**Remote-controlled tracked demolition robot with hydraulic breaker**

**Who needs it and why**
- Contractors stripping concrete and masonry inside buildings, where falling debris, dust and vibration endanger a person with a hand breaker.
- The operator must stand clear and still work floors, walls and ceilings.

**Work**
- Electric, 15 kW, from a 400 V three-phase site supply.
- Carry a tool of 160 kg at full reach, in any direction around the machine.
- Chisel point at least 3.5 m from the slewing centre.
- Break the floor with an upright chisel 2.0 m or less from that centre.
- Breaker included: at least 170 J a blow and 900 blows a minute.

**Getting there**
- Pass a door 1,400 mm wide and 2,000 mm high under its own power.
- No more than 2,100 kg with the breaker, for upper floors and goods lifts.
- At least 2 km/h on the level; climb a 20° ramp.

**Must fit**
- Mains connector: IEC 60309, 32 A, five poles.
- Our tool pool: two 35 mm pins, 160 mm apart, in a fork 120 mm wide inside; half-inch oil lines with ISO 16028 flat-face couplings.

**Environment and safety**
- Continuous breaking in air up to 35 °C, with concrete dust and spray.
- Radio control from at least 50 m.
- Emergency stop on the machine as well as from the operator.
- The arm must not drop if a hose bursts.

**Making**
- 60 machines a year.
- We are a steel fabricator with our own turning and boring.
- No press tools, casting patterns or injection moulds; one simple forming tool is the most we will keep.

# The design

**What the long arm does to a small machine**

The hard case is 160 kg at full reach over the side. The carrier must weigh little and pass a door, yet not tip. I start with the arm, because its moment sizes everything below it.

A two-part arm is the simplest. For 3.5 m, with the first pivot 405 mm ahead of the slewing centre and the chisel point 790 mm from the tool pin, each part would be about 1,150 mm. An upright chisel on the floor at 2.0 m needs the tool pin 1.30 m from the first pivot, so the elbow must fold by 111°. One cylinder can do that, but such an arm reaches each spot in one posture only, and indoors a beam or a low ceiling may be in its way. A third part lets the operator choose the posture, so I take three: 600, 1,230 and 870 mm. With the first arm at its lowest, 20°, and the rest stretched level, the point stands at 405 + 564 + 1,230 + 870 + 790 = 3,859 mm. Folded, an upright chisel meets the floor at about 1,750 mm.

Each arm joint gets one double-acting cylinder at 18 MPa. I count on nine tenths of its force.

- **First arm:** 80 mm bore, 45 mm rod. It lies low in the body and pulls. A pushing cylinder would have to act below the pivot, where the deck leaves 50 mm, or stand ahead of it, where the body has only 52 mm left. At 20° its lever is at its least, 154 mm: 55.7 kN × 0.154 m = 8.6 kNm. With estimated arm masses of 90, 60 and 65 kg, the rated tool asks for (90 × 0.26 + 60 × 1.18 + 65 × 2.23 + 160 × 2.88) × 9.81 = 6.9 kNm.
- **Second arm:** 75 mm bore. At its worst end the lever is 85 mm, which gives 6.1 kNm against 5.1 kNm.
- **Third arm:** 63 mm bore, at least 4.2 kNm against 2.0 kNm.

The tool must tilt through 178°, more than a cylinder can manage straight on the joint. A 63 mm cylinder on top of the third arm therefore turns a rocker, and a link passes the motion on.

**Standing wide, passing narrow**

On its tracks, with the arm out sideways, the rated tool and the arm make about 660 kg·m beyond the rollers' outer edge. An estimated 1,440 kg of carrier holds back 1,440 × 0.51 = 734. A ratio of 1.1 is no basis for breaking concrete. Feet 657 mm from the centreline raise it to 946 / 605 = 1.6. The controller must therefore let the arm swing out or stretch only once all four feet bear, and keep the legs down until it is in again; how it senses that has to be worked out, and short moves will take longer.

Fixed feet would measure 1,486 mm overall and stick in the door. Sliding beams with a jack at each end need two cylinders a foot. I choose four legs that swing up sideways from pins near the middle, so that one cylinder both spreads and presses. Its 70 mm bore pulls 46.8 kN at a lever of 171 mm, which puts 13.7 kN on a foot 585 mm out; a quarter of the machine's weight is under 5 kN, and the rated tool stretched out over one foot makes it about 9 kN. Raised 80°, the foot pins come in to 510 mm. Even with a foot turned fully outward the width is 1,210 mm.

The tracks are bought rubber, 200 mm wide, on bought hub drives. At 1,100 Nm and a radius of 137.5 mm each pulls 8.0 kN. In reverse both runs of a track can load its idler, 16 kN in all, so the recoil spring is caged at 17 kN.

**One pin for every pivot**

The tool pool fixes 35 mm pins, so I use that size throughout, with bronze bushes 40 mm long in every joint but the feet. In lifting, the second arm's cylinder loads its pins most: 79.5 kN, or 41 MPa in double shear. Bending is the danger: between lugs 100 mm apart the pin would see about 450 MPa. Welded collars therefore reach in to 0.5 mm from the cylinder's eye. In the first arm's lift joint, one long boss through the eye does the same job. The foot pin carries both the arm and the second arm's cylinder, so four plates hold it.

The second arm is 100 mm square tube with an 8 mm wall. The 5.1 kNm gives less than 75 MPa; fatigue of its welds under the breaker's shaking has yet to be worked out.

**The body around the arm's slot**

The first arm stands between two 15 mm walls that are welded to a 20 mm deck. The deck turns on a toothed ball ring with twelve M12 screws in each half. A 17-tooth pinion on 100 teeth gives 5.9 to 1. The 3 kNm I rate it at takes 510 Nm from a 740 Nm motor, and on a 10° slope the stretched arm asks for about 1.5 kNm.

The motor lies across the tail, over the counterweights, where its own mass helps. It turns a 21 cm³ pump: 61 L/min. At 18 MPa that would be 18 kW, so the pump carries a power regulator. Tank and valves sit on either side of the slot. The oil cooler blows out through the tail.

**The breaker**

A 60 mm piston is lifted by oil and driven down by nitrogen and oil together. From 13 bar, the gas gives about 174 J over the 46 mm working stroke and the oil about 50 J. I count on 190 J after flow losses. At 33 cm³ a blow, 36 L/min gives about 1,100 blows a minute. Bolted side plates carry the core, and the chisel's retaining pins can be knocked out with the plates on.

**Making sixty a year**

Sixty sets suit laser-cut S355 plate, folded where a leg needs a flange. Welding pulls holes out of line, so pin holes are reamed or bored in line afterwards, and the slewing seats are milled then too. Pins, rods and the hammer piston are 42CrMo4, turned, ground, and hardened or chromed where they rub; the breaker's blocks are sawn and bored from the same steel. Cylinder glands are turned from ductile iron, in which the rod can run directly. Belly plate, tank, cabinet and rims are S235.

The two side covers are the only pieces with a forming tool. Folded steel can't follow their double curves, so I vacuum-form ABS over one tool with both sides in one, which needs draft and generous corners. Steel sleeves keep the screws from crushing it.

Motor, pump, valves, drives, swivel, slewing ring, tracks and all electrics but the controller board are bought.

**Oil and signals through moving joints**

A seven-passage swivel with a slip ring feeds tracks and legs. Six hoses climb the first arm behind its closed web and arch over its head. Load-holding valves for both ports of every cylinder keep the arm up if a hose bursts. The stop button in the tail and the radio receiver's stop relays act through a safety relay, which cuts the valves and the motor's contactors.

**Putting it together, and keeping it going**

Frame, tracks and legs come first, then the slewing ring and deck. The first arm and its cylinder are pinned while their pins can still be reached; the outer arms and breaker follow. Counterweights, power pack, tank and cabinet go on next, and the covers last. Each side cover comes off sideways after four screws. The two pins buried in the body are greased from the rim.

**Check against the brief**

- 15 kW, 400 V, 32 A: met; the motor draws 27 A.
- 160 kg at full reach: met on estimated masses with all four feet down, with a fifth in hand at the second arm's worst angle. The pieces have grown since, so the sum must be redone with the arm's real masses before release.
- Reach 3.5 m: met, 3.86 m. Upright chisel at 2.0 m: met, 1.75 m.
- Walls and ceilings: a level chisel reaches from about 0.45 to 3.55 m up, an upright one from about 3.3 m, with the arm leaned right back, to 3.97 m. Under a lower ceiling it must lean, which has to be tried.
- Door: met, 1,210 mm with legs raised. With the first arm at 60° and the second level, the beacon is highest at 1,529 mm.
- 2,100 kg: met on paper. My budget was 1,710 kg; adding up the pieces gives about 1,885 kg, and a full tank of oil adds nearly 40 kg. It has grown, less than a tenth is left, and it must be weighed.
- 2 km/h: met by the drives' rating, 2.6 km/h. 20° ramp: the pull is there, about 8 kN needed of 16 kN; grip and balance to be tested.
- 170 J and 900 blows: 190 J and 1,100 expected, to be tested.
- 35 °C air: an estimated 6.7 kW of heat over 0.16 kW/K puts the oil at 77 °C. The cooler's air comes past the motor, which makes it hotter still; whether oil, seals and pump bear that, or the cooler must grow, has to be worked out and tested.
- Dust and spray: the bosses of arm and legs have wipers and the cabinet a gasket, but most cylinder eyes have no wiper and rely on fresh grease; to be tested.
- Tooling: met, one forming tool.
- Tool fork, couplings and mains connector: met, with 35 mm pins 160 mm apart, bosses 119 mm wide, ISO 16028 couplings of size 12 and a five-pole 32 A inlet to IEC 60309.
- Radio at 50 m: the receiver is rated for 100 m; to be tested among concrete walls.
- Stops and burst hose: provided for, to be tested.

Weak spots remain. With the third arm folded right in, a fully curled chisel can reach the second arm's underside, and so far only the operator keeps them apart. The controller must stop the tool short there, for which it has to sense both joints' angles. The mains inlet on the tail passes the raised legs by less than 40 mm. A leg could crush a live cable there, so the inlet must be sunk into the tail and its cable led off clear of the legs; the room has to be worked out and may cost some counterweight. Farther out the cable trails on the floor, and there the operator must still watch that no foot comes down on it. The arm hoses crowd the back of the slot when the first arm leans right back, so their lie must be proved on the first machine.

**Open points**

The model that follows has none of these yet, and all three hold up its release:
- an arm that stays in until the feet are down, and feet that stay down until the arm is in;
- a mains plug, and a cable where it leaves the tail, that no leg can reach;
- a stop that keeps the curled chisel off the second arm.

design.py (build123d, millimetres) builds the pieces and their assembly, and ends with product, the parts list, where each made piece names the folder of its shop programs. Its other words: bodies: what moves as one, the first standing still; joins: how the copies of a body hold; joints: a tree, each at 0 in the pose drawn; loops: pins that close a linkage; couples: gears, screws, belts and cables; springs: their two ends; cables: drawn only; order: each copy with the way it comes from, and how far; show: about six seconds of the product at work; yearly: how many are made in a year; spec: the ratings, loads, sizes and flows of such a product; drives: what moves each axis; tools: tool points with their payload. Part 1 of 6:

FILE: design.py
"""Radio-controlled tracked demolition robot, 15 kW, with a three-part arm and a side-plate breaker.

Forward is +x. Arm plates are drawn in their link's plane: X along the link from its first pin, Z along the pins.
Turned pieces stand on Z. An outline is a ring of circles (x, y, r), counter-clockwise: r < 0 is a hollow, no r a corner.
"""
import functools
import math
from collections import defaultdict

from build123d import *


# ---------------------------------------------------------------- small sums


def sin(angle):
    return math.sin(math.radians(angle))


def cos(angle):
    return math.cos(math.radians(angle))


def tan(angle):
    return math.tan(math.radians(angle))


def polar(start, length, angle):
    return start[0] + length * cos(angle), start[1] + length * sin(angle)


def onto(origin, angle, point):
    """A point of a link, in the plane that the link turns in."""
    return polar(polar(origin, point[0], angle), point[1], angle + 90)


def heading(a, b):
    return math.degrees(math.atan2(b[1] - a[1], b[0] - a[0]))


def ring_of(count, diameter, first=0):
    return [polar((0, 0), diameter / 2, first + 360 * k / count) for k in range(count)]


def corners(x, y):
    return [(sx * x, sy * y) for sx in (-1, 1) for sy in (-1, 1)]


# ---------------------------------------------------------------- sizes

# Threads: coarse pitch and clearance hole
PITCH = {3: 0.5, 4: 0.7, 5: 0.8, 6: 1, 8: 1.25, 10: 1.5, 12: 1.75, 16: 2, 20: 2.5}
CLEAR = {3: 3.2, 4: 4.5, 5: 5.5, 6: 6.6, 8: 9, 10: 11, 12: 13.5, 16: 17.5}
FINE = 1.5  # pitch of ports, plugs and cable glands
SLIP = 0.4  # a cut hole over the boss, tube or spigot in it
LEAD_IN = 0.5

# Pivots: one pin and bush size serves the whole machine
PIN_D, PIN_PLAY, END_PLAY = 35, 0.06, 0.5
END_ROOM = 1.5  # under a pin's washer, for plates as rolled and welded
PIN_HEAD_D, PIN_HEAD_H, WASHER_H = 52, 8, 10
PIN_SCREW, PIN_THREAD = 12, 24
PIN_FLAT, KEEPER, KEEPER_PLAY = 21, (10, 30, 8), 0.3  # a flat on each head lies against a welded block
NIPPLE, LARGE_NIPPLE, NIPPLE_WELL_H = (10, 1, 20), (14, FINE, 26), 14  # thread, pitch and well
FOOT_GREASEWAY = (170, 140)  # drilled from head and tip
GREASE_ADAPTOR_H, BULKHEAD_NIPPLE_L = 22, 16  # the two pins inside the body are greased through lines from the left rim
BUSH_D, BUSH_L, BUSH_GRIP = 41, 40, 0.08
GREASE_GROOVE, PIVOT_WIPER_W = (5, 0.8), 4
WHEEL_SEAL_D, WHEEL_SEAL_W = 47, 7  # lip seals of rollers and idlers
BOSS_D, EYE_BOSS_D, TUBE_BOSS_BORE = 60, 70, 40
EYE_R, EYE_FOOT, EYE_FOOT_W = 33, 35, 50
LIFT_EYE_R, LIFT_EYE_FOOT, LIFT_EYE_FOOT_W = 45, 46, 60
EYE_SIDE = BUSH_L / 2 + END_PLAY

# Arm: lengths between pins, and each link's angle from level
FIRST_L, SECOND_L, THIRD_L = 600, 1230, 870
FIRST_A, SECOND_A, THIRD_A, TOOL_A = 98, 37.5, -55, -69
A2 = (405, 550)
A3 = polar(A2, FIRST_L, FIRST_A)
A4 = polar(A3, SECOND_L, SECOND_A)
A5 = polar(A4, THIRD_L, THIRD_A)
FIRST_RANGE = (20 - FIRST_A, 128 - FIRST_A)  # folded back, the second arm stops short of the tail cover
SECOND_RANGE = (-97 - SECOND_A + FIRST_A, -7 - SECOND_A + FIRST_A)
THIRD_RANGE = (-100 - THIRD_A + SECOND_A, 23 - THIRD_A + SECOND_A)
TOOL_RANGE = (-160, 18)
PLATE_T = 15  # most plates that carry a pin

# First arm
FIRST_HALF = 125
FIRST_IN = FIRST_HALF - PLATE_T
LIFT_ANCHOR, LIFT_PIN = (-480, 552), (252, 112)
FIRST_OUTLINE = [(0, 0, 45), (630, -62, 28), (615, 25, 40), (*LIFT_PIN, 45)]
WEB_T, WEB_L, WEB_TO, WEB_A = 10, 470, 510, 5  # it leans back toward its foot, behind the swing of the second arm's cylinder
BUMPER_DOWN, BUMPER_D, BUMPER_H, FOOT_NIPPLE_A = 40, 60, 18, -120
BACK_FROM, BACK_TO, BACK_AT = 420, 510, 66
FOOT_LUG_R, FOOT_LUG_HEEL, FOOT_LUG_TOE = 33, 75, 18
RIB_L, RIB_A, RIB_LOW, RIB_HIGH, RIB_WINDOW = 448, 7, 102, 140, 58

# Second arm
SECOND_TUBE, SECOND_WALL, SECOND_OVER = 100, 8, 48
SECOND_HALF = SECOND_TUBE / 2
SECOND_BOSS_L = 109
CAP_T = 6
REACH_PIN, ELBOW_ANCHOR = (355, -92), (575, -113)
SECOND_LUG = [(290, 0, 12), (*REACH_PIN, 38), (*ELBOW_ANCHOR, 38), (645, 12, 12)]
GUIDE_AT, GUIDE_H, GUIDE_W, GUIDE_T = (470, 990), 34, 40, 4
CLIPS_AT, CLIP_D, CLIP_T, CLIP_W, CLIP_REACH = ((680, 14), (935, 6)), 14, 2, 15, 18

# Third arm, rocker and link
THIRD_TUBE, THIRD_WALL, THIRD_FROM, THIRD_OVER = 80, 8, 95, 40
THIRD_HALF = THIRD_TUBE / 2
CHEEK_IN = THIRD_HALF + PLATE_T
CHEEK_HALF = CHEEK_IN + PLATE_T
CHEEK_BOSS_D, CHEEK_BOSS_L = 76, 20
ELBOW_PIN, TILT_ANCHOR = (116, -133), (-9, 119)
CHEEK = [(-62, -42, 30), (52, -145, 25), (135, -165, 12), (262, 2, 8), (-28, 138, 26), (-62, 105, 25), (-80, 18, 32)]
EAR = [(100, -34), (282, -34), (282, 10), (-20, 135, 37), (-12, 119, 38), (76, 32, -22)]
COUPLING_AT, COUPLING_A, COUPLING_OUT, COUPLING_M = (205, 2), -21, 26, 22
ROCKER_PIVOT = (THIRD_L - 115, 0)
ROCKER_PIN, ROCKER_TOP = (-140, 121), (-109, 228)
ROCKER_BACK, ROCKER_BACK_R, ROCKER_WEB_A, ROCKER_WEB_W = (-48, 130), 130, 153, 40
ROCKER = [(0, 0, 42), (15, 148, -102), (*ROCKER_TOP, 35), (*ROCKER_BACK, ROCKER_BACK_R)]
ROCKER_IN = 50
LINK_IN, LINK_T, LINK_R = 30, 12, 40
TOOL_PIN = (-90, 132)
R0 = onto(A4, THIRD_A, ROCKER_PIVOT)
R2 = onto(R0, THIRD_A, ROCKER_TOP)
K5 = onto(A5, TOOL_A, TOOL_PIN)
LINK_L = math.dist(R2, K5)

# Breaker: X runs along the chisel from the arm's last pin
CHISEL_OFF, CORE_W, CORE_HALF, CORE_R = 312, 104, 60, 8
BREAKER_T, HOLDER_T = 12, 10
TOOL_HALF = CORE_HALF + BREAKER_T + HOLDER_T
BREAKER_PLATE = [(0, 0, 42), (262, 120, -104), (318, 242, 10), (332, 334, 10), (314, 376, 8),
                 (-94, 354, 8), (-290, 280, -196), (*TOOL_PIN, 48)]
WINDOW = [(4, 186, 12), (40, 228, 55), (93, 230, 12), (80, 256, 12), (2, 250, 12)]
HOLDER = [(0, 0, 38), (60, 44, 8), (18, 112, -44), (*TOOL_PIN, 43)]
CROSS_BOLTS, SPACER_TUBE = [(-69, 237), (99, 129)], (30, 6)
CORE_BOLTS_AT, CORE_BOLT_OFF, CORE_THREAD = (243, 290), 33, 22
BACK_HEAD_AT, BARREL_AT, FRONT_HEAD_AT, CORE_END = -150, -50, 195, 405
DOWEL_D, DOWEL_IN, DOWELS_AT = 16, 14, (40, sum(CORE_BOLTS_AT) / 2)  # key the side plates to cylinder and front head
JOINT_PIN_D, JOINT_PIN_L, JOINT_PIN_OFF, FACED = 8, 20, 51, 1  # locate the blocks on their milled faces
JOINT_HOLE_D = 8.05  # the pins are pressed into the cylinder and slip into the heads
LIFTING_LUG, LIFTING_HOLE = (-182, 224, 26), 24
TIE_AT, TIE_THREAD, TIE_ROD_L, TIE_WAIST, TIE_ENDS = corners(36, 43), 24, 395, 12, (28, 40)
HAMMER_BORE, HAMMER_TOP_D, HAMMER_NOSE_D, HAMMER_PLAY = 60, 53, 54, 0.05
CARRIER_D, CARRIER_L, CARRIER_RIM_D, CARRIER_RIM_H, CUSHION_H, CUSHION_PLAY = 72, 59, 80, 8, 10, 0.1
CUP_AT, STEP_SEAL_AT, STEP_SEAL_W, STEP_SEAL_T, CARRIER_RINGS_AT = 3, 12, 4, 1.5, (16, 32)
LEAK_AT, LEAK_W, LEAK_H, LEAK_HOLE = 26, 6, 1.5, 4
HAMMER_STROKE, HAMMER_STRIKES, HAMMER_TURNS = 64, 10, 56  # the piston's lift: in all, at the blow, and where it turns back
HAMMER_GROOVE, HAMMER_GROOVE_D, NOSE_ROOM_D, NOSE_CLEAR = (73, 106), 55, 58, 4
GAS_D, GAS_L, GAS_VALVE_AT = 68, 86, -85
CHISEL_D, CHISEL_TIP, CHISEL_POINT, CHISEL_TRAVEL = 40, 726, 42, 20
CHISEL_L = 450  # the piston's nose reaches down to it, and stands out of the lower carrier even at full lift
CHISEL_BORE, CHISEL_BUSH_D, CHISEL_BUSH_L = 40.5, 54, 60
CHISEL_HEAD_D, CHISEL_HEAD_L, NOTCH_OVER = 32, 30, 3  # the shoulder seats before the notches end
THRUST_D, THRUST_AT, THRUST_L, THRUST_PILOT_D, THRUST_PILOT_L = 52, 278, 48, 50, 3
RETAINER_D, RETAINER_L, RETAINER_AT, RETAINER_PLUG_L, KNOCK_OUT_D = 12, 80, 334, 9, 6
GREASER_AT = 290
GREASE_HOLE_AT = 295  # the thrust bush's groove leads the grease here, below the chisel's seated shoulder
SPOOL_BLOCK, SPOOL_BLOCK_AT, SPOOL_OFF, GALLERY_OFF = (64, 80, 222), -42, 18, 41
SPOOL_D, SPOOL_TRAVEL, SPOOL_PLUG_M, SPOOL_PLUG_L = 20, 14, 22, 14
SPOOL_LANDS, SPOOL_NECK_D, SPOOL_STOP, STEM_D, STEM_END = ((-24, -3), (23, 52)), 11, (14, 66), 10, 100
OILWAY_D, GALLERY_D, GALLERY_M, RETURN_D = 14, 14.5, 16, 8
PILOT_D, PILOT_WAY_D, PILOT_OFF, EXPANDER_L, EXPANDER_BITE = 7, 8, 17.5, 8, 0.1
DRAIN_AT, SIGNAL_AT, PILOT_AT = 72, 91, -24
SPOOL_SCREWS = [(y, z) for y in (-28, 28) for z in (32, 110)]
BREAKER_PORTS_AT, BREAKER_PORT_M = (-2, 36), 22  # return and pressure

# Cylinders: (bore, tube's outside, rod, gland thread); lengths count from the base pin
SMALL, STOUT, MEDIUM, LARGE = (63, 76, 35, 68), (70, 82, 35, 75), (75, 86, 40, 80), (80, 94, 45, 86)
FAMILIES = {SMALL: "Small", STOUT: "Leg", MEDIUM: "Medium", LARGE: "Large"}
CAP_H, SPIGOT_H, NUT_ROOM, PISTON_L, ROD_M = 10, 4, 21, 28, 20
NOSE_L, LAND_L, GLAND_THREAD_L, GLAND_RIM_L, GLAND_PITCH, ROD_SHOWN = 10, 15, 15, 10, 2, 4
SEAL_LEAD, SEAL_LEAD_A, WELD_ROOT, WELD_A = 1.2, 20, 1.5, 30  # cone that takes the seals into the bore; V for the cap's weld
ROD_BEVEL = 7  # for the eye's weld, which fills it and stays outside the wiper
BARREL_FROM = EYE_FOOT + CAP_H
PISTON_FROM = BARREL_FROM + SPIGOT_H + NUT_ROOM
GLAND_IN = NOSE_L + LAND_L + GLAND_THREAD_L
DEAD_L = PISTON_FROM + GLAND_IN + GLAND_RIM_L + ROD_SHOWN
SQUEEZE = 0.125  # share of its section by which a seal is drawn into what it seals
PISTON_CORD, PORT_CORD, RING_SQUEEZE = 2, 2.5, 0.2  # O-rings
RECESS_LEAD = 0.4  # width of the cone that takes a piston over its O-ring (ISO 3601-2)
SEAL_W, SEAL_H, BAND_W, BAND_H, WIPER_W, CORD = 6, 4, 8, 1.5, 4, 3
PORT_AT, PORT_HOLE, PORT_BORE, PORT_D, PORT_H, PORT_M, PORT_THREAD = 65, 14, 10, 26, 20, 18, 11
PLUG_M = 14  # small plugs and valves
TWIN_VALVE, TWIN_VALVE_AT, TWIN_VALVE_BACK = (96, 52, 26), 236, 15  # on the right of the second arm's cylinder
VALVE_PAD, VALVE_PAD_SCREWS = (80, 20, 12), [(-26, 0), (26, 0)]
BACK_UP_T, RING_GROOVE_W = 1.5, 5.5  # the gland's O-ring has a back-up ring behind it (ISO 3601-2)
TILT_PISTON_L = 88  # the tool cylinder's piston has a guide ring at each end, for the breaker's shaking

# Legs: X runs outward from the pivot, Y up
LEG_X, LEG_Y, LEG_Z = 770, 72, 400
LEG_RANGE = (-10, 80)
LEG_T, LEG_BEND, LEG_HALF = 8, 12, 60
SHIN_HALF = LEG_HALF - LEG_T
KNEE, LEG_SLOPE, HIP_FROM, THIGH_L, SHIN_FROM, SHIN_TO = (250, 47), -41, 62, 282, 40, 535
LEG_ANCHOR, LEG_PIN, FOOT_PIN = (15, -174), (468, -230), (585, -342)
THIGH_UNDER = [(0, 0, 44), (110, -122, 20), (425, -160, 10)]
SHIN_UNDER = [(190, -60, 20), (135, -205, 20), (375, -305), (*FOOT_PIN, 36)]
SHIN_HOLE, SHIN_HOLE_AT = 20, 25
PAD_T, PAD_FLAT, PAD_W, PAD_TOE, PAD_A = 8, 96, 140, 42, 25
BRACKET_IN = LEG_HALF + 1
BRACKET_LOW, BRACKET_TOP, SPINE_T = 160, 444, 20

# Undercarriage
TRACK_Y, TRACK_W, TRACK_PITCH, TRACK_LINKS, SPROCKET_TEETH = 450, 200, 72, 36, 12
WHEEL_R, BELT_T, TREAD_H, GUIDE_LUG_H = 130, 24, 16, 22
WHEEL_X = (TRACK_LINKS - SPROCKET_TEETH) * TRACK_PITCH / 4
WHEEL_Z = WHEEL_R + BELT_T + TREAD_H
# The track's forged cores cross its middle as round-edged bars, on the line of its cords; the sprocket's teeth stand between them
TRACK_BAR, TRACK_CHANNEL = (22, 15), 23
CORD_R = WHEEL_R + TRACK_BAR[1] / 2
SPROCKET_T, GULLET_R, GULLET_FLAT = 20, 8, 8  # 1 of play on each side of a bar
TOOTH_FLANK, TOOTH_A, TOOTH_R = 14, 25, 12  # straight flank, its angle from the gullet's middle, and the tip's corners
DRIVE_SPIGOT, DRIVE_FLANGE, DRIVE_SCREWS = 140, 180, ring_of(6, 160)
ROLLER_R, ROLLER_WAIST, ROLLER_TREAD, ROLLERS_AT = 55, 30, 25, (-192, -64, 64, 192)
ROLLER_Z = WHEEL_Z - WHEEL_R + ROLLER_R
BEAM_IN, BEAM_LOW, BEAM_TOP, BEAM_LID_T, BEAM_LID_AT, BEAM_LID_HALF = BRACKET_IN, 58, 258, 10, 240, 275
IDLER_W, IDLER_HOLE, IDLER_HOLES_AT = 25, 50, 78
IDLER_BACK, IDLER_OUT = 40, 12  # travel for fitting the track, and for tightening it
YOKE_T, YOKE_H, YOKE_L = 10, 70, 142
IDLER_BOSS_L = 2 * (BUSH_L + WHEEL_SEAL_W) + 4
RAM_L, RAM_D, RAM_GUIDE_D, RAM_M, RAM_RISE = 115, 52, 44, 24, 16  # it lies above the axle, clear of the rollers
RAM_VALVE_AT, RAM_WINDOW = 70, (90, 50)
# The spring is caged at 17 kN, above twice the track's rated pull, and meets the ram's guide before it goes solid
SPRING_D, SPRING_WIRE, SPRING_COILS, SPRING_FREE, SPRING_L, RECOIL = 96, 19, 10, 340, 280, 25
SPRING_PLATE_T, SEAT_HOLE = 12, 42
RAM_X = WHEEL_X - YOKE_L - PLATE_T
CAGE_L = RAM_L + SPRING_L + SPRING_PLATE_T
FRAME_END = LEG_X - BRACKET_IN - PLATE_T
FRAME_HALF, FRAME_T, FRAME_LAND, FRAME_TOP, FRAME_TOP_T = 212, 12, 10, 405, 20
HIP_NOTCH, RING_SEAT_R = (130, 102), 356
LASHING_AT, LASHING_R, LASHING_HOLE = (620, 252), 42, 40  # four eyes for lashing and lifting
CROSS_AT, CROSS_Z, CROSS_TUBE, CROSS_WALL = 150, 212, 80, 8
BELLY_T, BELLY_SCREWS = 5, [(x, y * (FRAME_HALF - FRAME_T / 2)) for x in (-600, 0, 600) for y in (-1, 1)]
LEG_HOSE_WINDOW = [(31, 228, 11), (LEG_Y + LEG_ANCHOR[0], LEG_Z + LEG_ANCHOR[1], -44), (102, 296, 20), (42, 305, 22)]  # the hoses swing in it with their cylinder
MANIFOLD, MANIFOLD_AT, MANIFOLD_SCREWS = (130, 200, 80), 430, corners(45, 80)

# Slew
MODULE, RING_TEETH, PINION_TEETH, BACKLASH = 5, 100, 17, 0.4
RING_RACE_D, RING_IN_D, RING_OUT_D, RING_H, RING_STEP, GEAR_W = 400, 305, 476, 79, 14, 50
SEAT_DEPTH, SEAT_W, PILOT_PLAY = 2, 52, 0.06  # each ring is piloted in a seat that is milled after welding
RING_Z = FRAME_TOP - SEAT_DEPTH
GEAR_GUARD_D, GEAR_GUARD_T, GEAR_GUARD_H, GEAR_GREASE_AT = 698, 3, 70, (238, -78)
RACE_GREASE_R, RACE_GREASE_A, RACE_GREASE_D = 182, -33.75, 6  # the inner ring's grease port, between two bolts, under a nipple in the deck
RACE_GREASE_AT = polar((0, 0), RACE_GREASE_R, RACE_GREASE_A)
RING_OUT_BOLTS, RING_IN_HOLES = ring_of(12, 448, 15), ring_of(16, 345)
RING_IN_BOLTS = [at for k, at in enumerate(RING_IN_HOLES) if k % 8 not in (3, 5)]  # none lies at the walls' welds
PINION_A, SLEW_SPIGOT, SLEW_SCREWS, KEY_W, KEY_OUT = 100.8, 100, corners(46, 46), 10, 3
KEYWAY_W = KEY_W + 0.08  # D10
PINION_AT = polar((0, 0), MODULE * (RING_TEETH + PINION_TEETH) / 2, PINION_A)
SWIVEL_D, SWIVEL_HEAD, SWIVEL_SCREWS = 110, 90, ring_of(4, 138, 45)

# Body
DECK_Z, DECK_T = RING_Z + RING_H - SEAT_DEPTH, 20
DECK_TOP = DECK_Z + DECK_T
BODY_FRONT, BODY_HALF, FRONT_R, TAIL_R = 457, 455, 90, 300
BODY_TAIL = -580
RIM_LOW, RIM_TOP, RIM_T, SEAM = 478, 710, 4, 0.5
DECK_RELIEF_R = 34  # in the deck's front edge, for the second arm's cylinder when the arm reaches down
GRILLE_AT, GRILLE_COUNT, GRILLE_PITCH, GRILLE_D = (275, 608), 6, 26, 14
RIM_SCREWS = {"front": (250,), "side": (230, -200), "tail": (90,)}
TAB_SCREWS = {"side": (130, -220), "tail": (25,)}
TAB_Z, TAB_W, TAB_T, TAB_UP, TAB_DOWN, TAB_SCREW_UP = 670, 40, 8, 55, 58, 35
LEDGE, LEDGES_AT = (50, 28, 8), (-75, -430)  # on the slot's wall and on the tail's cheek
LOUVRE, LOUVRE_A, LOUVRES_X, LOUVRES_Z = (90, 8), 120, (-250, -225, -200), (815, 945)
HOOD_TOP, HOOD_DRAFT, HOOD_WALL = 1120, 3, RIM_T
HOOD_ARC, HOOD_SHOULDER, SHOULDER_R = 900, 168, 110  # the front is a shallow arc from the rim up to a shoulder
HOOD_SLEEVE_D, HOOD_SLEEVE_BORE, HOOD_SLEEVE_GRIP = 11, 8.4, 0.08  # steel sleeves take the screws' preload off the covers
HOOD_CHORD = (BODY_FRONT, RIM_TOP), (HOOD_SHOULDER, HOOD_TOP)
HOOD_EYE = polar(HOOD_CHORD[0], HOOD_ARC, heading(*HOOD_CHORD) + math.degrees(math.acos(math.dist(*HOOD_CHORD) / 2 / HOOD_ARC)))
SHOULDER_A = math.degrees(math.asin((HOOD_TOP - SHOULDER_R - HOOD_EYE[1]) / (HOOD_ARC - SHOULDER_R)))
SHOULDER_AT = polar(HOOD_EYE, HOOD_ARC - SHOULDER_R, SHOULDER_A)
SLOT_HALF = 155
SLOT_IN, SLOT_BACK, BULKHEAD_T, BULKHEAD_LOW = SLOT_HALF - PLATE_T, -110, 12, 790
TAIL_T = RIM_T
WALL_TOP = HOOD_TOP - TAIL_T
WALL_WINDOW_AT, WALL_WINDOW = (135, 580), (270, 80)
RELIEF_W, RELIEF_DOWN, RELIEF_BACK, RELIEF_R = 160, 60, 40, 20  # in the slot's upper rear edge, for the hoses when the arm leans right back
LAMP_Y, LAMP_A, LAMP_TOP, LAMP_LOW, LAMP_H, LAMP_RIM = 275, 39, 84, 56, 100, 8
LAMP_DEEP = 30
BEACON_AT, BEACON_Z, BEACON_PLATE_T, BEACON_PLATE_D, BEACON_POSTS = (-20, -300), 1132, 20, 200, (-30, 80)
BEACON_FOOT_L, FLARE_D, FLARE_H = 26, 186, 25
PEDESTAL_D, PEDESTAL_WALL, PEDESTAL_H, DOME_D, DOME_M = 140, 3, 193, 196, 128
AERIAL_ON_TAIL = (-280, 85)
LEAD_NOTCH = (25, 24, 44)  # for the beacon's lead, in the right wall
TAIL_SCREW_Y, TAIL_X, TAIL_BENDS, STOP_Z, TAIL_BAR_HALF = 95, -670, [36, 6], 1052, 45
INLET_AT, INLET_HOLE, INLET_SCREWS, INLET_BOX = (100, 657), 62, corners(32, 44), (90, 100, 70)
INLET_ELBOW, INLET_OUT, INLET_MOUTH = (46, 66), 50, 60  # angled, so that the connector lies along the tail, inside the raised legs
SHROUD_D, SHROUD_BORE, SHROUD_L = 63.4, 58, 48  # IEC 60309-2, 32 A, five poles
GREASE_POINTS = {"side": (330,), "tail": (138,)}

# Power pack, tank, valves and cabinet
MOTOR_AT, MOTOR_FACE_Y, MOTOR_L, MOTOR_D, MOTOR_H = (-290, 895), -96, 474, 315, 160
FLANGE_D, FLANGE_SPIGOT, FLANGE_BOLTS, FLANGE_HOLE, FLANGE_T = 350, 250, ring_of(4, 300, 45), 18.5, 18  # IEC 60072 FF300
FEET_HALF, FEET_AT = 127, (108, 318)  # IEC 60072 frame 160 M
MOTOR_SHAFT, PUMP_SHAFT, BELL_L = (42, 110), (25, 46), 160
ROTOR, PUMP_BARREL = (140, 170), (70, 55)
PUMP_PILOT, PUMP_BOLTS, PUMP_L = 101.6, 73, 155  # SAE J744 B
RAIL_W, RAIL_T, MOUNT_Y, MOUNT_D, MOUNT_H = 50, 15, (-255, 320), 60, 60
WEIGHT_T = MOTOR_AT[1] - MOTOR_H - RAIL_T - MOUNT_H - DECK_TOP
WEIGHT = [(-428, 144, 20), (-145, 180, 20), (-145, 375, 20), (-388, 335, 60)]  # clear of the lift cylinder's pin
WEIGHT_BOLTS = [(-290, 180), (-290, 340)]
TANK_Y, TANK_W, TANK_T, TANK_LAND, TANK_LID_T = -298, 254, 3, 6, 8
TANK_RIM_W, TANK_LID_IN, TANK_GASKET_T, TANK_GASKET_GAP = 25, 3, 2, 1.6
TANK_DRAIN_X, DRAIN_HOLE, SIGHT_AT = 340, 50, (-390, 840)
TANK_FOOT_T, TANK_FOOT_W, TANK_FOOT_Y, TANK_SCREW_X = 20, 36, 65, (-103, 424)
TANK_LINE = [(-74, 921), (-74, DECK_TOP + TANK_FOOT_T), (394, DECK_TOP + TANK_FOOT_T), (394, 738), (266, 921)]
FILTER_AT, FILTER_HOLE, FILTER_SCREWS = (70, 45), 72, 48
BREATHER_AT, SUCTION_AT, LEVEL_AT = (190, 30), (-12, -45), (120, -70)
CASE_DRAIN_AT, MOTOR_DRAIN_AT = (-20, 12), (-20, 80)  # leak oil of the pump, and of the travel motors
TANK_M, LEVEL_M, SUCTION_HOLE, SUCTION_SCREWS = 36, 20, 44, 35
VALVE_AT, VALVE_BLOCK, VALVE_SCREWS = (135, 835), (310, 130, 90), corners(142, 48)
SECTIONS, SECTION_W, COIL_H = 9, 28, 48
# Breaking puts 6.7 kW into the oil: at 0.16 kW/K it settles 42 K above the air. The fan blows out through the tail.
COOLER, COOLER_Z, COOLER_SCREWS, COOLER_PORTS = (296, 300, 63), 876, corners(139, 135), (125, -130)
FAN = [(280, 30), (100, 40)]
VENT, VENT_PITCH, VENT_ROWS, VENT_Y = (124, 16), 21, 13, 67
CABINET, CABINET_AT, CABINET_T, CABINET_LID_T, CABINET_LIP = (246, 400, 146), (162, 272), 4, 1.5, 28
GASKET_W, GASKET_T, GASKET_GAP = 12, 3, 2
CABINET_FOOT_T, CABINET_FEET, BUFFER_D, BUFFER_H = 8, (140, (35, 115)), 30, 25
CABINET_Z = DECK_TOP + BUFFER_H + CABINET_FOOT_T + CABINET[1] / 2
LID_SCREWS, DIN_AT, DIN_L, DIN_SCREW = (120, 132), (128, 12), 226, 106
EARTH_ON_CASE, EARTH_ON_DECK = (100, 74), (312, 232)
TOOTHED_T, LUG_RING, LUG_RING_T, LUG_BARREL, LUG_LENGTH = 0.7, 11, 1, 5.6, 18
GLANDS_AT, GLAND_M = [(74, 45), (-27, 47), (-80, 124), (-40, 124), (0, 124), (40, 124), (80, 124)], 25
EARTH_GLAND_M = 12
BOARD, BOARD_AT, BOARD_SCREWS, STANDOFF_H = (200, 124, 1.6), -122, corners(95, 57) + [(0, -57), (0, 57)], 10
PLUG_PITCH, PLUG_ROW, PLUG_H = 5.08, 47, 12
PLUGS = {**{name: (x, PLUG_ROW) for name, x in (("supply", 70), ("radio", 36), ("inputs", -20), ("lamps", -58), ("fan", -82))},
         **{name: (x, -PLUG_ROW) for name, x in (("valves out", -62), ("valves in", -6), ("legs", 38), ("contactors", 66))}}

# Hydraulics
PRESSURE, BREAKER_PRESSURE = 18, 13  # MPa


def rocker_turn(tilt):
    """How far the rocker turns when the tool tilts."""
    pin = onto(A5, TOOL_A + tilt, TOOL_PIN)
    arm, span = math.dist(R0, R2), math.dist(R0, pin)
    return heading(R0, pin) + math.degrees(math.acos((arm**2 + span**2 - LINK_L**2) / (2 * arm * span))) - heading(R0, R2)


class Ram:
    """A cylinder's sizes, from its two pins and the swing that it must give; 1 mm is left at each end."""

    def __init__(self, family, anchor, pivot, pin, swing, linkage=lambda turn: turn, piston_l=PISTON_L, eye_foot=EYE_FOOT, rod_port_a=0):
        self.family, self.anchor, self.pin, self.piston_l = family, anchor, pin, piston_l
        self.length = lambda turn: math.dist(anchor, polar(pivot, math.dist(pivot, pin), heading(pivot, pin) + linkage(turn)))
        shortest, longest = sorted(map(self.length, swing))
        self.closed = math.floor(shortest) - 1
        self.stroke = math.ceil(longest) + 1 - self.closed
        self.out = math.dist(anchor, pin) - self.closed
        self.gland_at = PISTON_FROM + piston_l + self.stroke
        self.barrel_l = self.gland_at + GLAND_IN - BARREL_FROM
        self.rod_l = self.closed - eye_foot - BARREL_FROM - SPIGOT_H
        self.ports = (PORT_AT, self.gland_at - 2)
        self.port_places = [Rot(0, 0, a) * Pos(family[1] / 2, 0, z) * Rot(0, 90, 0) for a, z in zip((0, rod_port_a), self.ports)]
        assert self.closed >= DEAD_L + eye_foot + self.stroke + piston_l, "no room for the stroke between the pins"


LIFT = Ram(LARGE, LIFT_ANCHOR, A2, onto(A2, FIRST_A, LIFT_PIN), FIRST_RANGE, eye_foot=LIFT_EYE_FOOT)
REACH = Ram(MEDIUM, A2, A3, onto(A3, SECOND_A, REACH_PIN), SECOND_RANGE, rod_port_a=180)
ELBOW = Ram(SMALL, onto(A3, SECOND_A, ELBOW_ANCHOR), A4, onto(A4, THIRD_A, ELBOW_PIN), THIRD_RANGE)
TILT = Ram(SMALL, onto(A4, THIRD_A, TILT_ANCHOR), R0, onto(R0, THIRD_A, ROCKER_PIN), TOOL_RANGE, rocker_turn, TILT_PISTON_L)
LEG = Ram(STOUT, LEG_ANCHOR, (0, 0), LEG_PIN, LEG_RANGE)

# ---------------------------------------------------------------- sketches and features that many pieces share

BASE = (Align.CENTER, Align.CENTER, Align.MIN)
TOP = (Align.CENTER, Align.CENTER, Align.MAX)
RZ = Plane.XZ


def outline(circles):
    """The face that a belt round the circles encloses."""
    circles = [(*c, 0)[:3] for c in circles]
    runs = []
    for a, b in zip(circles, circles[1:] + circles[:1]):
        side = heading(a, b) - math.degrees(math.acos((a[2] - b[2]) / math.dist(a[:2], b[:2])))
        runs.append((polar(a, a[2], side), polar(b, b[2], side)))
    with BuildSketch() as sketch:
        with BuildLine():
            for k, (start, end) in enumerate(runs):
                Line(start, end)
                following = runs[(k + 1) % len(runs)][0]
                if math.dist(end, following) > 1e-6:
                    TangentArc(end, following, tangent=Vector(end) - Vector(start))
        make_face()
    return sketch.sketch


def polygon(points, plane=Plane.XY):
    with BuildSketch(plane) as sketch:
        with BuildLine():
            Polyline(*points, close=True)
        make_face()
    return sketch.sketch


def folded(line, thickness, radii, plane=Plane.XY):
    """Section of a sheet whose outer face follows the line, turning left, with these inner radii."""
    radii = radii if isinstance(radii, list) else [radii] * (len(line) - 2)
    ways = [heading(a, b) for a, b in zip(line, line[1:])]
    inner = [polar(line[0], thickness, ways[0] + 90)]
    for corner, before, after in zip(line[1:], ways, ways[1:]):
        half = (after - before) % 360 / 2
        inner.append(polar(corner, thickness / cos(half), before + 90 + half))
    inner.append(polar(line[-1], thickness, ways[-1] + 90))
    with BuildSketch(plane) as sketch:
        with BuildLine():
            Polyline(*line, *reversed(inner), close=True)
        make_face()
        for outside, inside, radius in zip(line[1:], inner[1:], radii):
            fillet(sketch.vertices().sort_by_distance((*inside, 0))[0], radius)
            fillet(sketch.vertices().sort_by_distance((*outside, 0))[0], radius + thickness)
    return sketch.sketch


def tube_profile(inside, outside, length, start=0, edge=LEAD_IN):
    """Half section of a ring with its four edges broken."""
    r, big, end = inside / 2, outside / 2, start + length
    return [(r + edge, start), (big - edge, start), (big, start + edge), (big, end - edge), (big - edge, end),
            (r + edge, end), (r, end - edge), (r, start + edge)]


def drilled(diameter, depth):
    """A blind hole down from z = 0, with the drill's point."""
    with BuildPart() as hole:
        revolve(polygon([(0, 0), (diameter / 2, 0), (diameter / 2, -depth), (0, -depth - 0.3 * diameter)], RZ), Axis.Z)
    return hole.part


def tapped(size, depth, pitch=None):
    """A blind thread down from z = 0; its core hole goes three pitches deeper."""
    pitch = pitch or PITCH[size]
    with BuildPart() as hole:
        add(drilled(round(size - pitch, 1), depth + 3 * pitch))
        Cylinder(size / 2, depth, align=TOP)
    return hole.part


def facing(point, normal):
    """A place whose Z points out of a face."""
    return Plane(origin=point, z_dir=normal).location


def gear_outline(teeth, thinner):
    """Involute teeth at 20 degrees, the first on +X."""
    pitch = MODULE * teeth / 2
    base, root, tip = pitch * cos(20), pitch - 1.25 * MODULE, pitch + MODULE

    def half_angle(radius):
        roll = math.acos(min(base / radius, 1))
        return math.degrees((math.pi * MODULE / 2 - thinner) / (2 * pitch) + tan(20) - math.radians(20) - math.tan(roll) + roll)

    low = max(base, root)
    foot = half_angle(low)
    gap = (180 / teeth - foot) * (0.38 if low > root else 1)
    with BuildLine() as tooth:
        for way in (-1, 1):
            ThreePointArc(*[polar((0, 0), r, way * half_angle(r)) for r in (low, (low + tip) / 2, tip)])
            if low > root:
                neck = polar((0, 0), root + 0.4 * MODULE, way * (foot + 0.1))
                Line(neck, polar((0, 0), low, way * foot))
                hollow = polar((0, 0), root + 0.12 * MODULE, way * (foot + 0.28 * (180 / teeth - foot)))
                ThreePointArc(neck, hollow, polar((0, 0), root, way * (180 / teeth - gap)))
        ThreePointArc(*[polar((0, 0), tip, way * half_angle(tip)) for way in (-1, 0, 1)])
        ThreePointArc(*[polar((0, 0), root, 180 / teeth + way * gap) for way in (-1, 0, 1)])
    return Face(Wire([edge.rotate(Axis.Z, 360 * k / teeth) for k in range(teeth) for edge in tooth.edges()]))


def plate(circles, thickness, *holes):
    """A flat plate about z = 0; each further argument is (diameter, places)."""
    with BuildPart() as flat:
        extrude(outline(circles), thickness / 2, both=True)
        for diameter, places in holes:
            with Locations(*places):
                Hole(diameter / 2)
    return flat.part


def oblong(x0, x1, y0, y1, r=0):
    return [(x0 + r, y0 + r, r), (x1 - r, y0 + r, r), (x1 - r, y1 - r, r), (x0 + r, y1 - r, r)]


def square_tube(side, wall, start, end, bosses_at=()):
    """Cold-formed hollow section (EN 10219) along X, bored across for bosses."""
    with BuildPart() as tube:
        with BuildSketch(Plane.YZ.offset(start)):
            RectangleRounded(side, side, 1.5 * wall)
            RectangleRounded(side - 2 * wall, side - 2 * wall, wall / 2, mode=Mode.SUBTRACT)
        extrude(amount=end - start)
        for x in bosses_at:
            with Locations((x, 0)):
                Hole((BOSS_D + SLIP) / 2)
    return tube.part


def round_tube(diameter, wall, length):
    with BuildPart() as tube:
        Cylinder(diameter / 2, length, align=BASE)
        Hole(diameter / 2 - wall)
    return tube.part


def sleeve(inside, outside, length):
    with BuildPart() as turned:
        revolve(polygon(tube_profile(inside, outside, length), RZ), Axis.Z)
    return turned.part


# ---------------------------------------------------------------- pivots


def pin(grip, outlets=(0,), nipple=NIPPLE, greaseway=None):
    """Headed pin of heat-treated bar, with a thread for the end washer; the flatted head stands on z = 0. Grease outlets count from its middle."""
    r, head, end = (PIN_D - PIN_PLAY) / 2, PIN_HEAD_D / 2, -grip - END_ROOM
    floor, (size, pitch, well) = PIN_HEAD_H - NIPPLE_WELL_H, nipple
    with BuildPart() as turned:
        revolve(polygon([(0, end), (r - 1, end), (r, end + 2), (r, 0), (head, 0), (head, PIN_HEAD_H - 1), (head - 1, PIN_HEAD_H),
                         (well / 2, PIN_HEAD_H), (well / 2, floor), (0, floor)], RZ), Axis.Z)
        with Locations((PIN_FLAT, 0, 0)):
            Box(head, 2 * head, PIN_HEAD_H, align=(Align.MIN, Align.CENTER, Align.MIN), mode=Mode.SUBTRACT)
        with Locations(facing((0, 0, end), (0, 0, -1))):
            add(tapped(PIN_SCREW, PIN_THREAD), mode=Mode.SUBTRACT)
            if greaseway:
                add(drilled(round(PIN_SCREW - PITCH[PIN_SCREW], 1), greaseway[1]), mode=Mode.SUBTRACT)
        with Locations((0, 0, floor)):
            add(drilled(size - pitch, greaseway[0] if greaseway else grip / 2 + floor + 4), mode=Mode.SUBTRACT)
            Cylinder(size / 2, 8, align=TOP, mode=Mode.SUBTRACT)
        with Locations(*[facing((0, 0, -grip / 2 - at), (1, 0, 0)) for at in outlets]):
            Cylinder(2, PIN_D, mode=Mode.SUBTRACT)
    return turned.part


GRIPS = {"Foot pin": 2 * SLOT_HALF, "Shoulder pin": 2 * FIRST_HALF, "Elbow pin": 2 * (CHEEK_HALF + CHEEK_BOSS_L),
         "Tool pin": 2 * TOOL_HALF, "Chassis pin": 2 * (BRACKET_IN + PLATE_T), "Cheek pin": 2 * CHEEK_HALF,
         "Hip pin": 2 * (BRACKET_IN + PLATE_T), "Link pin": 2 * (ROCKER_IN + PLATE_T), "Shin pin": 2 * SHIN_HALF}
FOOT_BOSS_FROM = EYE_SIDE + PLATE_T + END_PLAY
FOOT_BOSS_L = SLOT_IN - END_PLAY - FOOT_BOSS_FROM
FOOT_OUTLETS = [side * (FOOT_BOSS_FROM + FOOT_BOSS_L / 2) for side in (-1, 0, 1)]


def make_foot_pin():
    return pin(GRIPS["Foot pin"], FOOT_OUTLETS, LARGE_NIPPLE, FOOT_GREASEWAY)


def make_shoulder_pin():
    return pin(GRIPS["Shoulder pin"])


def make_elbow_pin():
    return pin(GRIPS["Elbow pin"])


def make_tool_pin():
    return pin(GRIPS["Tool pin"])


def make_chassis_pin():
    return pin(GRIPS["Chassis pin"])


def make_hip_pin():
    return pin(GRIPS["Hip pin"])


def make_cheek_pin():
    return pin(GRIPS["Cheek pin"])


def make_link_pin():
    return pin(GRIPS["Link pin"])


def make_shin_pin():
    return pin(GRIPS["Shin pin"])


def keeper(length):
    with BuildPart() as block:
        Box(KEEPER[0], length, KEEPER[2], align=BASE)
    return block.part


def make_pin_keeper():
    return keeper(KEEPER[1])


def make_axle_keeper():
    """The flat of the idler's axle slides along it"""
    return keeper(KEEPER[1] + IDLER_BACK + IDLER_OUT)


def make_end_washer():
    sink, hole, rim = 2.24 * PIN_SCREW / 2, CLEAR[PIN_SCREW] / 2, PIN_HEAD_D / 2  # countersink for ISO 10642
    with BuildPart() as washer:
        revolve(polygon([(hole, 0), (rim - LEAD_IN, 0), (rim, LEAD_IN), (rim, WASHER_H - 2), (rim - 2, WASHER_H),
                         (sink, WASHER_H), (hole, WASHER_H - sink + hole)], RZ), Axis.Z)
    return washer.part


def make_bush():
    """Its bore closes to the pin's size as it is pressed in; the groove leads the grease round to the loaded side."""
    bore, (wide, deep) = PIN_D + BUSH_GRIP, GREASE_GROOVE
    with BuildPart() as bush:
        add(sleeve(bore, BUSH_D + BUSH_GRIP, BUSH_L))
        with Locations((0, 0, BUSH_L / 2)):
            Cylinder(bore / 2 + deep, wide, mode=Mode.SUBTRACT)
    return bush.part


# Bosses take two bushes, each behind a wiper; collars take the pin itself and leave room for a cylinder's eye or a boss between them.
LONG_BOSS_L = 2 * (CORE_HALF - END_PLAY)
ROCKER_BOSS_L = 2 * (ROCKER_IN - END_PLAY)
HIP_BOSS_L = 2 * (BRACKET_IN - END_PLAY)
SHOULDER_BOSS_L = 2 * (FIRST_IN - END_PLAY)
BUSH_SEAT_L = BUSH_L + PIVOT_WIPER_W


def make_long_boss():
    return sleeve(BUSH_D, BOSS_D, LONG_BOSS_L)


def make_second_boss():
    return sleeve(BUSH_D, BOSS_D, SECOND_BOSS_L)


def make_rocker_boss():
    return sleeve(BUSH_D, BOSS_D, ROCKER_BOSS_L)


def make_hip_boss():
    return sleeve(BUSH_D, BOSS_D, HIP_BOSS_L)


FOOT_NIPPLE = facing((BOSS_D / 2, 0, FOOT_BOSS_L / 2), (1, 0, 0))


def make_foot_boss():
    with BuildPart() as boss:
        add(sleeve(BUSH_D, BOSS_D, FOOT_BOSS_L))
        with Locations(FOOT_NIPPLE):
            Cylinder(NIPPLE[0] / 2, BOSS_D / 2, align=TOP, mode=Mode.SUBTRACT)
    return boss.part


def tube_boss(outside):
    with BuildPart() as boss:
        add(round_tube(outside, (outside - TUBE_BOSS_BORE) / 2, SHOULDER_BOSS_L))
        with Locations((0, 0, 0), (0, 0, SHOULDER_BOSS_L)):
            Cylinder(BUSH_D / 2, 2 * BUSH_SEAT_L, mode=Mode.SUBTRACT)
    return boss.part


def make_eye_boss():
    """One tube through the lift rod's eye, so that its pin is loaded close to the arm's sides"""
    return tube_boss(EYE_BOSS_D)


def make_shoulder_boss():
    return tube_boss(BOSS_D)


COLLARS = {"Bracket collar": BRACKET_IN - EYE_SIDE, "Cheek collar": CHEEK_IN - EYE_SIDE, "Link collar": ROCKER_IN - EYE_SIDE,
           "Shin collar": SHIN_HALF - LEG_T - EYE_SIDE, "Ear collar": THIRD_HALF - EYE_SIDE}
COLLAR_D = 54


def make_bracket_collar():
    return sleeve(PIN_D, COLLAR_D, COLLARS["Bracket collar"])


def make_cheek_collar():
    return sleeve(PIN_D, COLLAR_D, COLLARS["Cheek collar"])


def make_link_collar():
    return sleeve(PIN_D, COLLAR_D, COLLARS["Link collar"])


def make_shin_collar():
    return sleeve(PIN_D, COLLAR_D, COLLARS["Shin collar"])


def make_ear_collar():
    return sleeve(PIN_D, COLLAR_D, COLLARS["Ear collar"])


def make_cheek_boss():
    return sleeve(PIN_D, CHEEK_BOSS_D, CHEEK_BOSS_L)


# ---------------------------------------------------------------- cylinders


def make_cylinder_eye():
    return plate([(0, 0, EYE_R), (EYE_FOOT, -EYE_FOOT_W / 2), (EYE_FOOT, EYE_FOOT_W / 2)], BUSH_L, (BUSH_D, [(0, 0)]))


def make_lift_eye():
    return plate([(0, 0, LIFT_EYE_R), (LIFT_EYE_FOOT, -LIFT_EYE_FOOT_W / 2), (LIFT_EYE_FOOT, LIFT_EYE_FOOT_W / 2)], BUSH_L, (EYE_BOSS_D + SLIP, [(0, 0)]))


def make_port_boss():
    with BuildPart() as boss:
        revolve(polygon([(PORT_BORE / 2, -3), (PORT_HOLE / 2 - 0.1, -3), (PORT_HOLE / 2 - 0.1, 0), (PORT_D / 2, 0), (PORT_D / 2, PORT_H - LEAD_IN),
                         (PORT_D / 2 - LEAD_IN, PORT_H), (PORT_BORE / 2, PORT_H)], RZ), Axis.Z)
        with Locations((0, 0, PORT_H)):
            add(tapped(PORT_M, PORT_THREAD, FINE), mode=Mode.SUBTRACT)
    return boss.part


def weld_bevel(family):
    """Depth and width of each side of the V between barrel and cap."""
    deep = (family[1] - family[0]) / 2 - WELD_ROOT
    return deep, round(deep * tan(WELD_A), 1)


def barrel(ram):
    """Honed tube; z counts from the base pin."""
    bore, outside, _, thread = (d / 2 for d in ram.family)
    end = BARREL_FROM + ram.barrel_l
    root, (deep, wide) = end - GLAND_THREAD_L - 3, weld_bevel(ram.family)
    with BuildPart() as tube:
        revolve(polygon([(bore, BARREL_FROM), (outside - deep, BARREL_FROM), (outside, BARREL_FROM + wide), (outside, end), (thread, end),
                         (thread, root), (bore + SEAL_LEAD, root), (bore, root - SEAL_LEAD / tan(SEAL_LEAD_A))], RZ), Axis.Z)
        with Locations(*ram.port_places):
            Cylinder(PORT_HOLE / 2, outside, mode=Mode.SUBTRACT)
    return tube.part


def rod(ram):
    """Chromed rod; z = 0 is its threaded tip."""
    r, neck, shoulder, length = ram.family[2] / 2, ROD_M / 2, NUT_ROOM + ram.piston_l, ram.rod_l
    with BuildPart() as turned:
        revolve(polygon([(0, 0), (neck - 1.5, 0), (neck, 1.5), (neck, shoulder), (r - 1, shoulder), (r, shoulder + 3),
                         (r, length - ROD_BEVEL), (r - ROD_BEVEL, length), (0, length)], RZ), Axis.Z)
    return turned.part

def cap(family):
    spigot, rim, (deep, wide) = family[0] / 2 - 0.1, family[1] / 2, weld_bevel(family)
    with BuildPart() as turned:
        revolve(polygon([(0, 0), (rim - 2, 0), (rim, 2), (rim, CAP_H - wide), (rim - deep, CAP_H), (spigot, CAP_H),
                         (spigot, CAP_H + SPIGOT_H - LEAD_IN), (spigot - LEAD_IN, CAP_H + SPIGOT_H), (0, CAP_H + SPIGOT_H)], RZ), Axis.Z)
    return turned.part


def groove(face, floor, start, width):
    return [(face, start), (floor, start), (floor, start + width), (face, start + width)]


PISTON_SEAL_AT, PISTON_BAND_AT, ROD_SEAL_AT, WIPER_AT, O_RING_AT = 4, 15, 27, 43, NOSE_L + 3


def piston_bands(length):
    return [PISTON_BAND_AT] + [length - PISTON_L + PISTON_BAND_AT] * (length > PISTON_L)


def piston(family, length=PISTON_L):
    """The recess at its upper face holds the O-ring that seals it to the rod."""
    bore, hole = family[0] / 2, (ROD_M + 0.1) / 2
    r, recess, floor = bore - 0.2, ROD_M / 2 + (1 - RING_SQUEEZE) * PISTON_CORD, length - 1.4 * PISTON_CORD
    bands = [corner for at in piston_bands(length) for corner in groove(r, bore - BAND_H, at, BAND_W)]
    with BuildPart() as turned:
        revolve(polygon([(hole + LEAD_IN, 0), (r - LEAD_IN, 0), (r, LEAD_IN), *groove(r, bore - SEAL_H, PISTON_SEAL_AT, SEAL_W),
                         *bands, (r, length - LEAD_IN), (r - LEAD_IN, length),
                         (recess + RECESS_LEAD, length), (recess, length - RECESS_LEAD / tan(SEAL_LEAD_A)),
                         (recess, floor), (hole, floor), (hole, LEAD_IN)], RZ), Axis.Z)
    return turned.part


def gland(family):
    """Screwed head; z = 0 is its nose, which is relieved for the oil from the port. The rod runs in its iron; a pin spanner turns it."""
    bore, outside, shaft, thread = (d / 2 for d in family)
    r, hole, rim, top = bore - 0.05, shaft + 0.05, outside + 2, GLAND_IN + GLAND_RIM_L
    with BuildPart() as turned:
        revolve(polygon([(hole + LEAD_IN, 0), (r - 4, 0), (r - 4, NOSE_L - 2), (r - 1, NOSE_L - 2), (r, NOSE_L),
                         *groove(r, bore - 0.8 * CORD, O_RING_AT, RING_GROOVE_W), (r, NOSE_L + LAND_L), (thread - 1.5, NOSE_L + LAND_L),
                         (thread, NOSE_L + LAND_L + 1.5), (thread, GLAND_IN - 4), (thread - 1.5, GLAND_IN - 4), (thread - 1.5, GLAND_IN),
                         (rim, GLAND_IN), (rim, top - 1), (rim - 1, top), (hole, top),
                         *groove(hole, shaft + SEAL_H, WIPER_AT, WIPER_W)[::-1], *groove(hole, shaft + SEAL_H, ROD_SEAL_AT, SEAL_W)[::-1],
                         (hole, LEAD_IN)], RZ), Axis.Z)
        with Locations((outside - 7, 0, top), (7 - outside, 0, top)):
            add(drilled(6, 6), mode=Mode.SUBTRACT)
    return turned.part


def make_lift_barrel():
    return barrel(LIFT)


def make_reach_barrel():
    return barrel(REACH)


def make_elbow_barrel():
    return barrel(ELBOW)


def make_tilt_barrel():
    return barrel(TILT)


def make_leg_barrel():
    return barrel(LEG)


def make_lift_rod():
    return rod(LIFT)


def make_reach_rod():
    return rod(REACH)


def make_elbow_rod():
    return rod(ELBOW)


def make_tilt_rod():
    return rod(TILT)


def make_leg_rod():
    return rod(LEG)


def make_small_cap():
    return cap(SMALL)


def make_leg_cap():
    return cap(STOUT)


def make_medium_cap():
    return cap(MEDIUM)


def make_large_cap():
    return cap(LARGE)


def make_small_piston():
    return piston(SMALL)


def make_tilt_piston():
    return piston(SMALL, TILT_PISTON_L)


def make_leg_piston():
    return piston(STOUT)


def make_medium_piston():
    return piston(MEDIUM)


def make_large_piston():
    return piston(LARGE)


def make_small_gland():
    return gland(SMALL)


def make_leg_gland():
    return gland(STOUT)


def make_medium_gland():
    return gland(MEDIUM)


def make_large_gland():
    return gland(LARGE)


def make_valve_pad():
    """Welded along the second arm's cylinder, under its holding valve."""
    return plate(oblong(-VALVE_PAD[0] / 2, VALVE_PAD[0] / 2, -VALVE_PAD[1] / 2, VALVE_PAD[1] / 2, 3), VALVE_PAD[2], (6, VALVE_PAD_SCREWS))


# ---------------------------------------------------------------- undercarriage

PIN_AT_ORIGIN = (PIN_D, [(0, 0)])
BOSS_HOLE = BOSS_D + SLIP
LEG_PINS = [(side * y, z) for side in (-1, 1) for y, z in ((LEG_Y, LEG_Z), (LEG_Y + LEG_ANCHOR[0], LEG_Z + LEG_ANCHOR[1]))]
FRAME_UNDER = FRAME_TOP - FRAME_TOP_T


def ring_seat(diameter):
    return seal_ring(diameter - 2 * SEAT_W, diameter, SEAT_DEPTH)


def make_frame_top():
    """Round under the slew gears; notched at each end for the hip pins' washers and their driver."""
    edge, (deep, half), (eye_x, eye_y) = FRAME_HALF + FRAME_LAND, HIP_NOTCH, LASHING_AT
    flank = [(308, -edge - 60, -60), (eye_x - 90, -edge - 40, -40), (eye_x, -eye_y, LASHING_R)]
    half_outline = [*[(-x, y, r) for x, y, r in reversed(flank)], (0, 0, RING_SEAT_R), *flank, (FRAME_END, -edge), (FRAME_END, -half),
                    (FRAME_END - deep + 25, 25 - half, -25), (FRAME_END - deep + 25, half - 25, -25), (FRAME_END, half), (FRAME_END, edge)]
    with BuildPart() as top:
        add(plate(half_outline + [(-x, -y, *r) for x, y, *r in half_outline], FRAME_TOP_T,
                  (SWIVEL_D + SLIP, [(0, 0)]), (12, RING_OUT_BOLTS), (10, SWIVEL_SCREWS), (LASHING_HOLE, corners(*LASHING_AT)),
                  (CLEAR[8], [(MANIFOLD_AT + x, y) for x, y in MANIFOLD_SCREWS])))
        with Locations((0, 0, FRAME_TOP_T / 2 - SEAT_DEPTH)):
            add(ring_seat(RING_OUT_D), mode=Mode.SUBTRACT)
    return top.part


def make_gear_guard():
    """Stands round ring and pinion, and ends 5 under the deck"""
    return round_tube(GEAR_GUARD_D, GEAR_GUARD_T, GEAR_GUARD_H)


def make_frame_side():
    with BuildPart() as side:
        extrude(outline(oblong(-FRAME_END, FRAME_END, BRACKET_LOW, FRAME_UNDER)), FRAME_T / 2, both=True)
        with BuildSketch():
            with Locations((-CROSS_AT, CROSS_Z), (CROSS_AT, CROSS_Z)):
                RectangleRounded(CROSS_TUBE + SLIP, CROSS_TUBE + SLIP, 1.5 * CROSS_WALL)
            with Locations((-WHEEL_X + 70, CROSS_Z), (WHEEL_X - 70, CROSS_Z)):
                SlotOverall(90, 56)  # track hoses
        extrude(amount=FRAME_T, both=True, mode=Mode.SUBTRACT)
        with Locations(*[facing((x, BRACKET_LOW, 0), (0, -1, 0)) for x, y in BELLY_SCREWS if y > 0]):
            add(tapped(6, 14), mode=Mode.SUBTRACT)
    return side.part


def make_frame_end():
    half = FRAME_HALF + FRAME_LAND
    with BuildPart() as end:
        add(plate([(-half, BRACKET_LOW), (half, BRACKET_LOW), (half - 8, FRAME_TOP, 8), (LEG_Y + 20, BRACKET_TOP - 20, 20),
                   (-LEG_Y - 20, BRACKET_TOP - 20, 20), (8 - half, FRAME_TOP, 8)], PLATE_T, (PIN_D, LEG_PINS)))
        for side in (-1, 1):
            extrude(outline([(side * y, z, r) for y, z, r in LEG_HOSE_WINDOW][::side]), PLATE_T, both=True, mode=Mode.SUBTRACT)
    return end.part


def make_bracket_face():
    low = BRACKET_LOW + 36
    return plate([(-140, low, 30), (140, low, 30), (LEG_Y, LEG_Z, BRACKET_TOP - LEG_Z), (-LEG_Y, LEG_Z, BRACKET_TOP - LEG_Z)],
                 PLATE_T, (PIN_D, LEG_PINS))


def make_bracket_spine():
    return plate(oblong(-BRACKET_IN, BRACKET_IN, BRACKET_LOW + 12, BRACKET_TOP - 6), SPINE_T)


def make_cross_tube():
    half = TRACK_Y - BEAM_IN - PLATE_T
    return square_tube(CROSS_TUBE, CROSS_WALL, -half, half)


def make_belly_plate():
    return plate(oblong(10 - FRAME_END, FRAME_END - 10, -FRAME_HALF - 6, FRAME_HALF + 6, 15), BELLY_T, (CLEAR[6], BELLY_SCREWS))


def beam_plate(tail):
    """Side of a track beam, with the roller pins and the slot that the idler slides in."""
    with BuildPart() as side:
        extrude(outline([(265, BEAM_LOW + 20, 20), (WHEEL_X, WHEEL_Z, 50), (290, BEAM_TOP - 20, 20), *tail]),
                PLATE_T / 2, both=True)
        with Locations(*[(x, ROLLER_Z) for x in ROLLERS_AT]):
            Hole(PIN_D / 2)
        with BuildSketch():
            with Locations((WHEEL_X + (IDLER_OUT - IDLER_BACK) / 2, WHEEL_Z)):
                SlotCenterToCenter(IDLER_OUT + IDLER_BACK, PIN_D + SLIP)
        extrude(amount=PLATE_T, both=True, mode=Mode.SUBTRACT)
    return side.part


def make_beam_inner():
    with BuildPart() as side:
        add(beam_plate([(-300, BEAM_TOP + 60, -60), (-WHEEL_X, WHEEL_Z, 102), (-300, BEAM_LOW + 20, 20)]))
        with Locations((-WHEEL_X, WHEEL_Z)):
            Hole((DRIVE_SPIGOT + SLIP) / 2)
            with Locations(*DRIVE_SCREWS):
                Hole(CLEAR[10] / 2)
    return side.part


def make_beam_outer():
    with BuildPart() as side:
        add(beam_plate([(20 - BEAM_LID_HALF, z, 20) for z in (BEAM_TOP - 20, BEAM_LOW + 20)]))
        with BuildSketch():
            with Locations((RAM_X - RAM_VALVE_AT + (IDLER_OUT - IDLER_BACK) / 2, WHEEL_Z + RAM_RISE)):
                SlotOverall(*RAM_WINDOW)  # for grease gun and spanner
        extrude(amount=PLATE_T, both=True, mode=Mode.SUBTRACT)
    return side.part


def make_beam_lid():
    return plate(oblong(-BEAM_LID_HALF, BEAM_LID_HALF, -BEAM_IN, BEAM_IN), BEAM_LID_T)


def make_spring_seat():
    return plate(oblong(-BEAM_IN, BEAM_IN, -YOKE_H / 2, BEAM_LID_AT - WHEEL_Z), PLATE_T, (SEAT_HOLE, [(0, RAM_RISE)]))


def make_spring_plate():
    with BuildPart() as disc:
        Cylinder(SPRING_D / 2, SPRING_PLATE_T, align=BASE)
        Hole((ROD_M + 1) / 2)
    return disc.part


def make_yoke_arm():
    return plate([(0, 0, YOKE_H / 2), (-YOKE_L, YOKE_H / 2), (-YOKE_L, -YOKE_H / 2)], YOKE_T, (PIN_D + SLIP, [(0, 0)]))


def make_yoke_back():
    return plate(oblong(1 - BEAM_IN, BEAM_IN - 1, -YOKE_H / 2, YOKE_H / 2 + RAM_RISE, 2), PLATE_T, (RAM_M, [(0, RAM_RISE)]))


def make_recoil_spring():
    return round_tube(SPRING_D, SPRING_WIRE, SPRING_L)


def make_idler():
    with BuildPart() as wheel:
        Cylinder(WHEEL_R, IDLER_W)
        Hole(BOSS_HOLE / 2)
        with PolarLocations(IDLER_HOLES_AT, 5):
            Hole(IDLER_HOLE / 2)
    return wheel.part
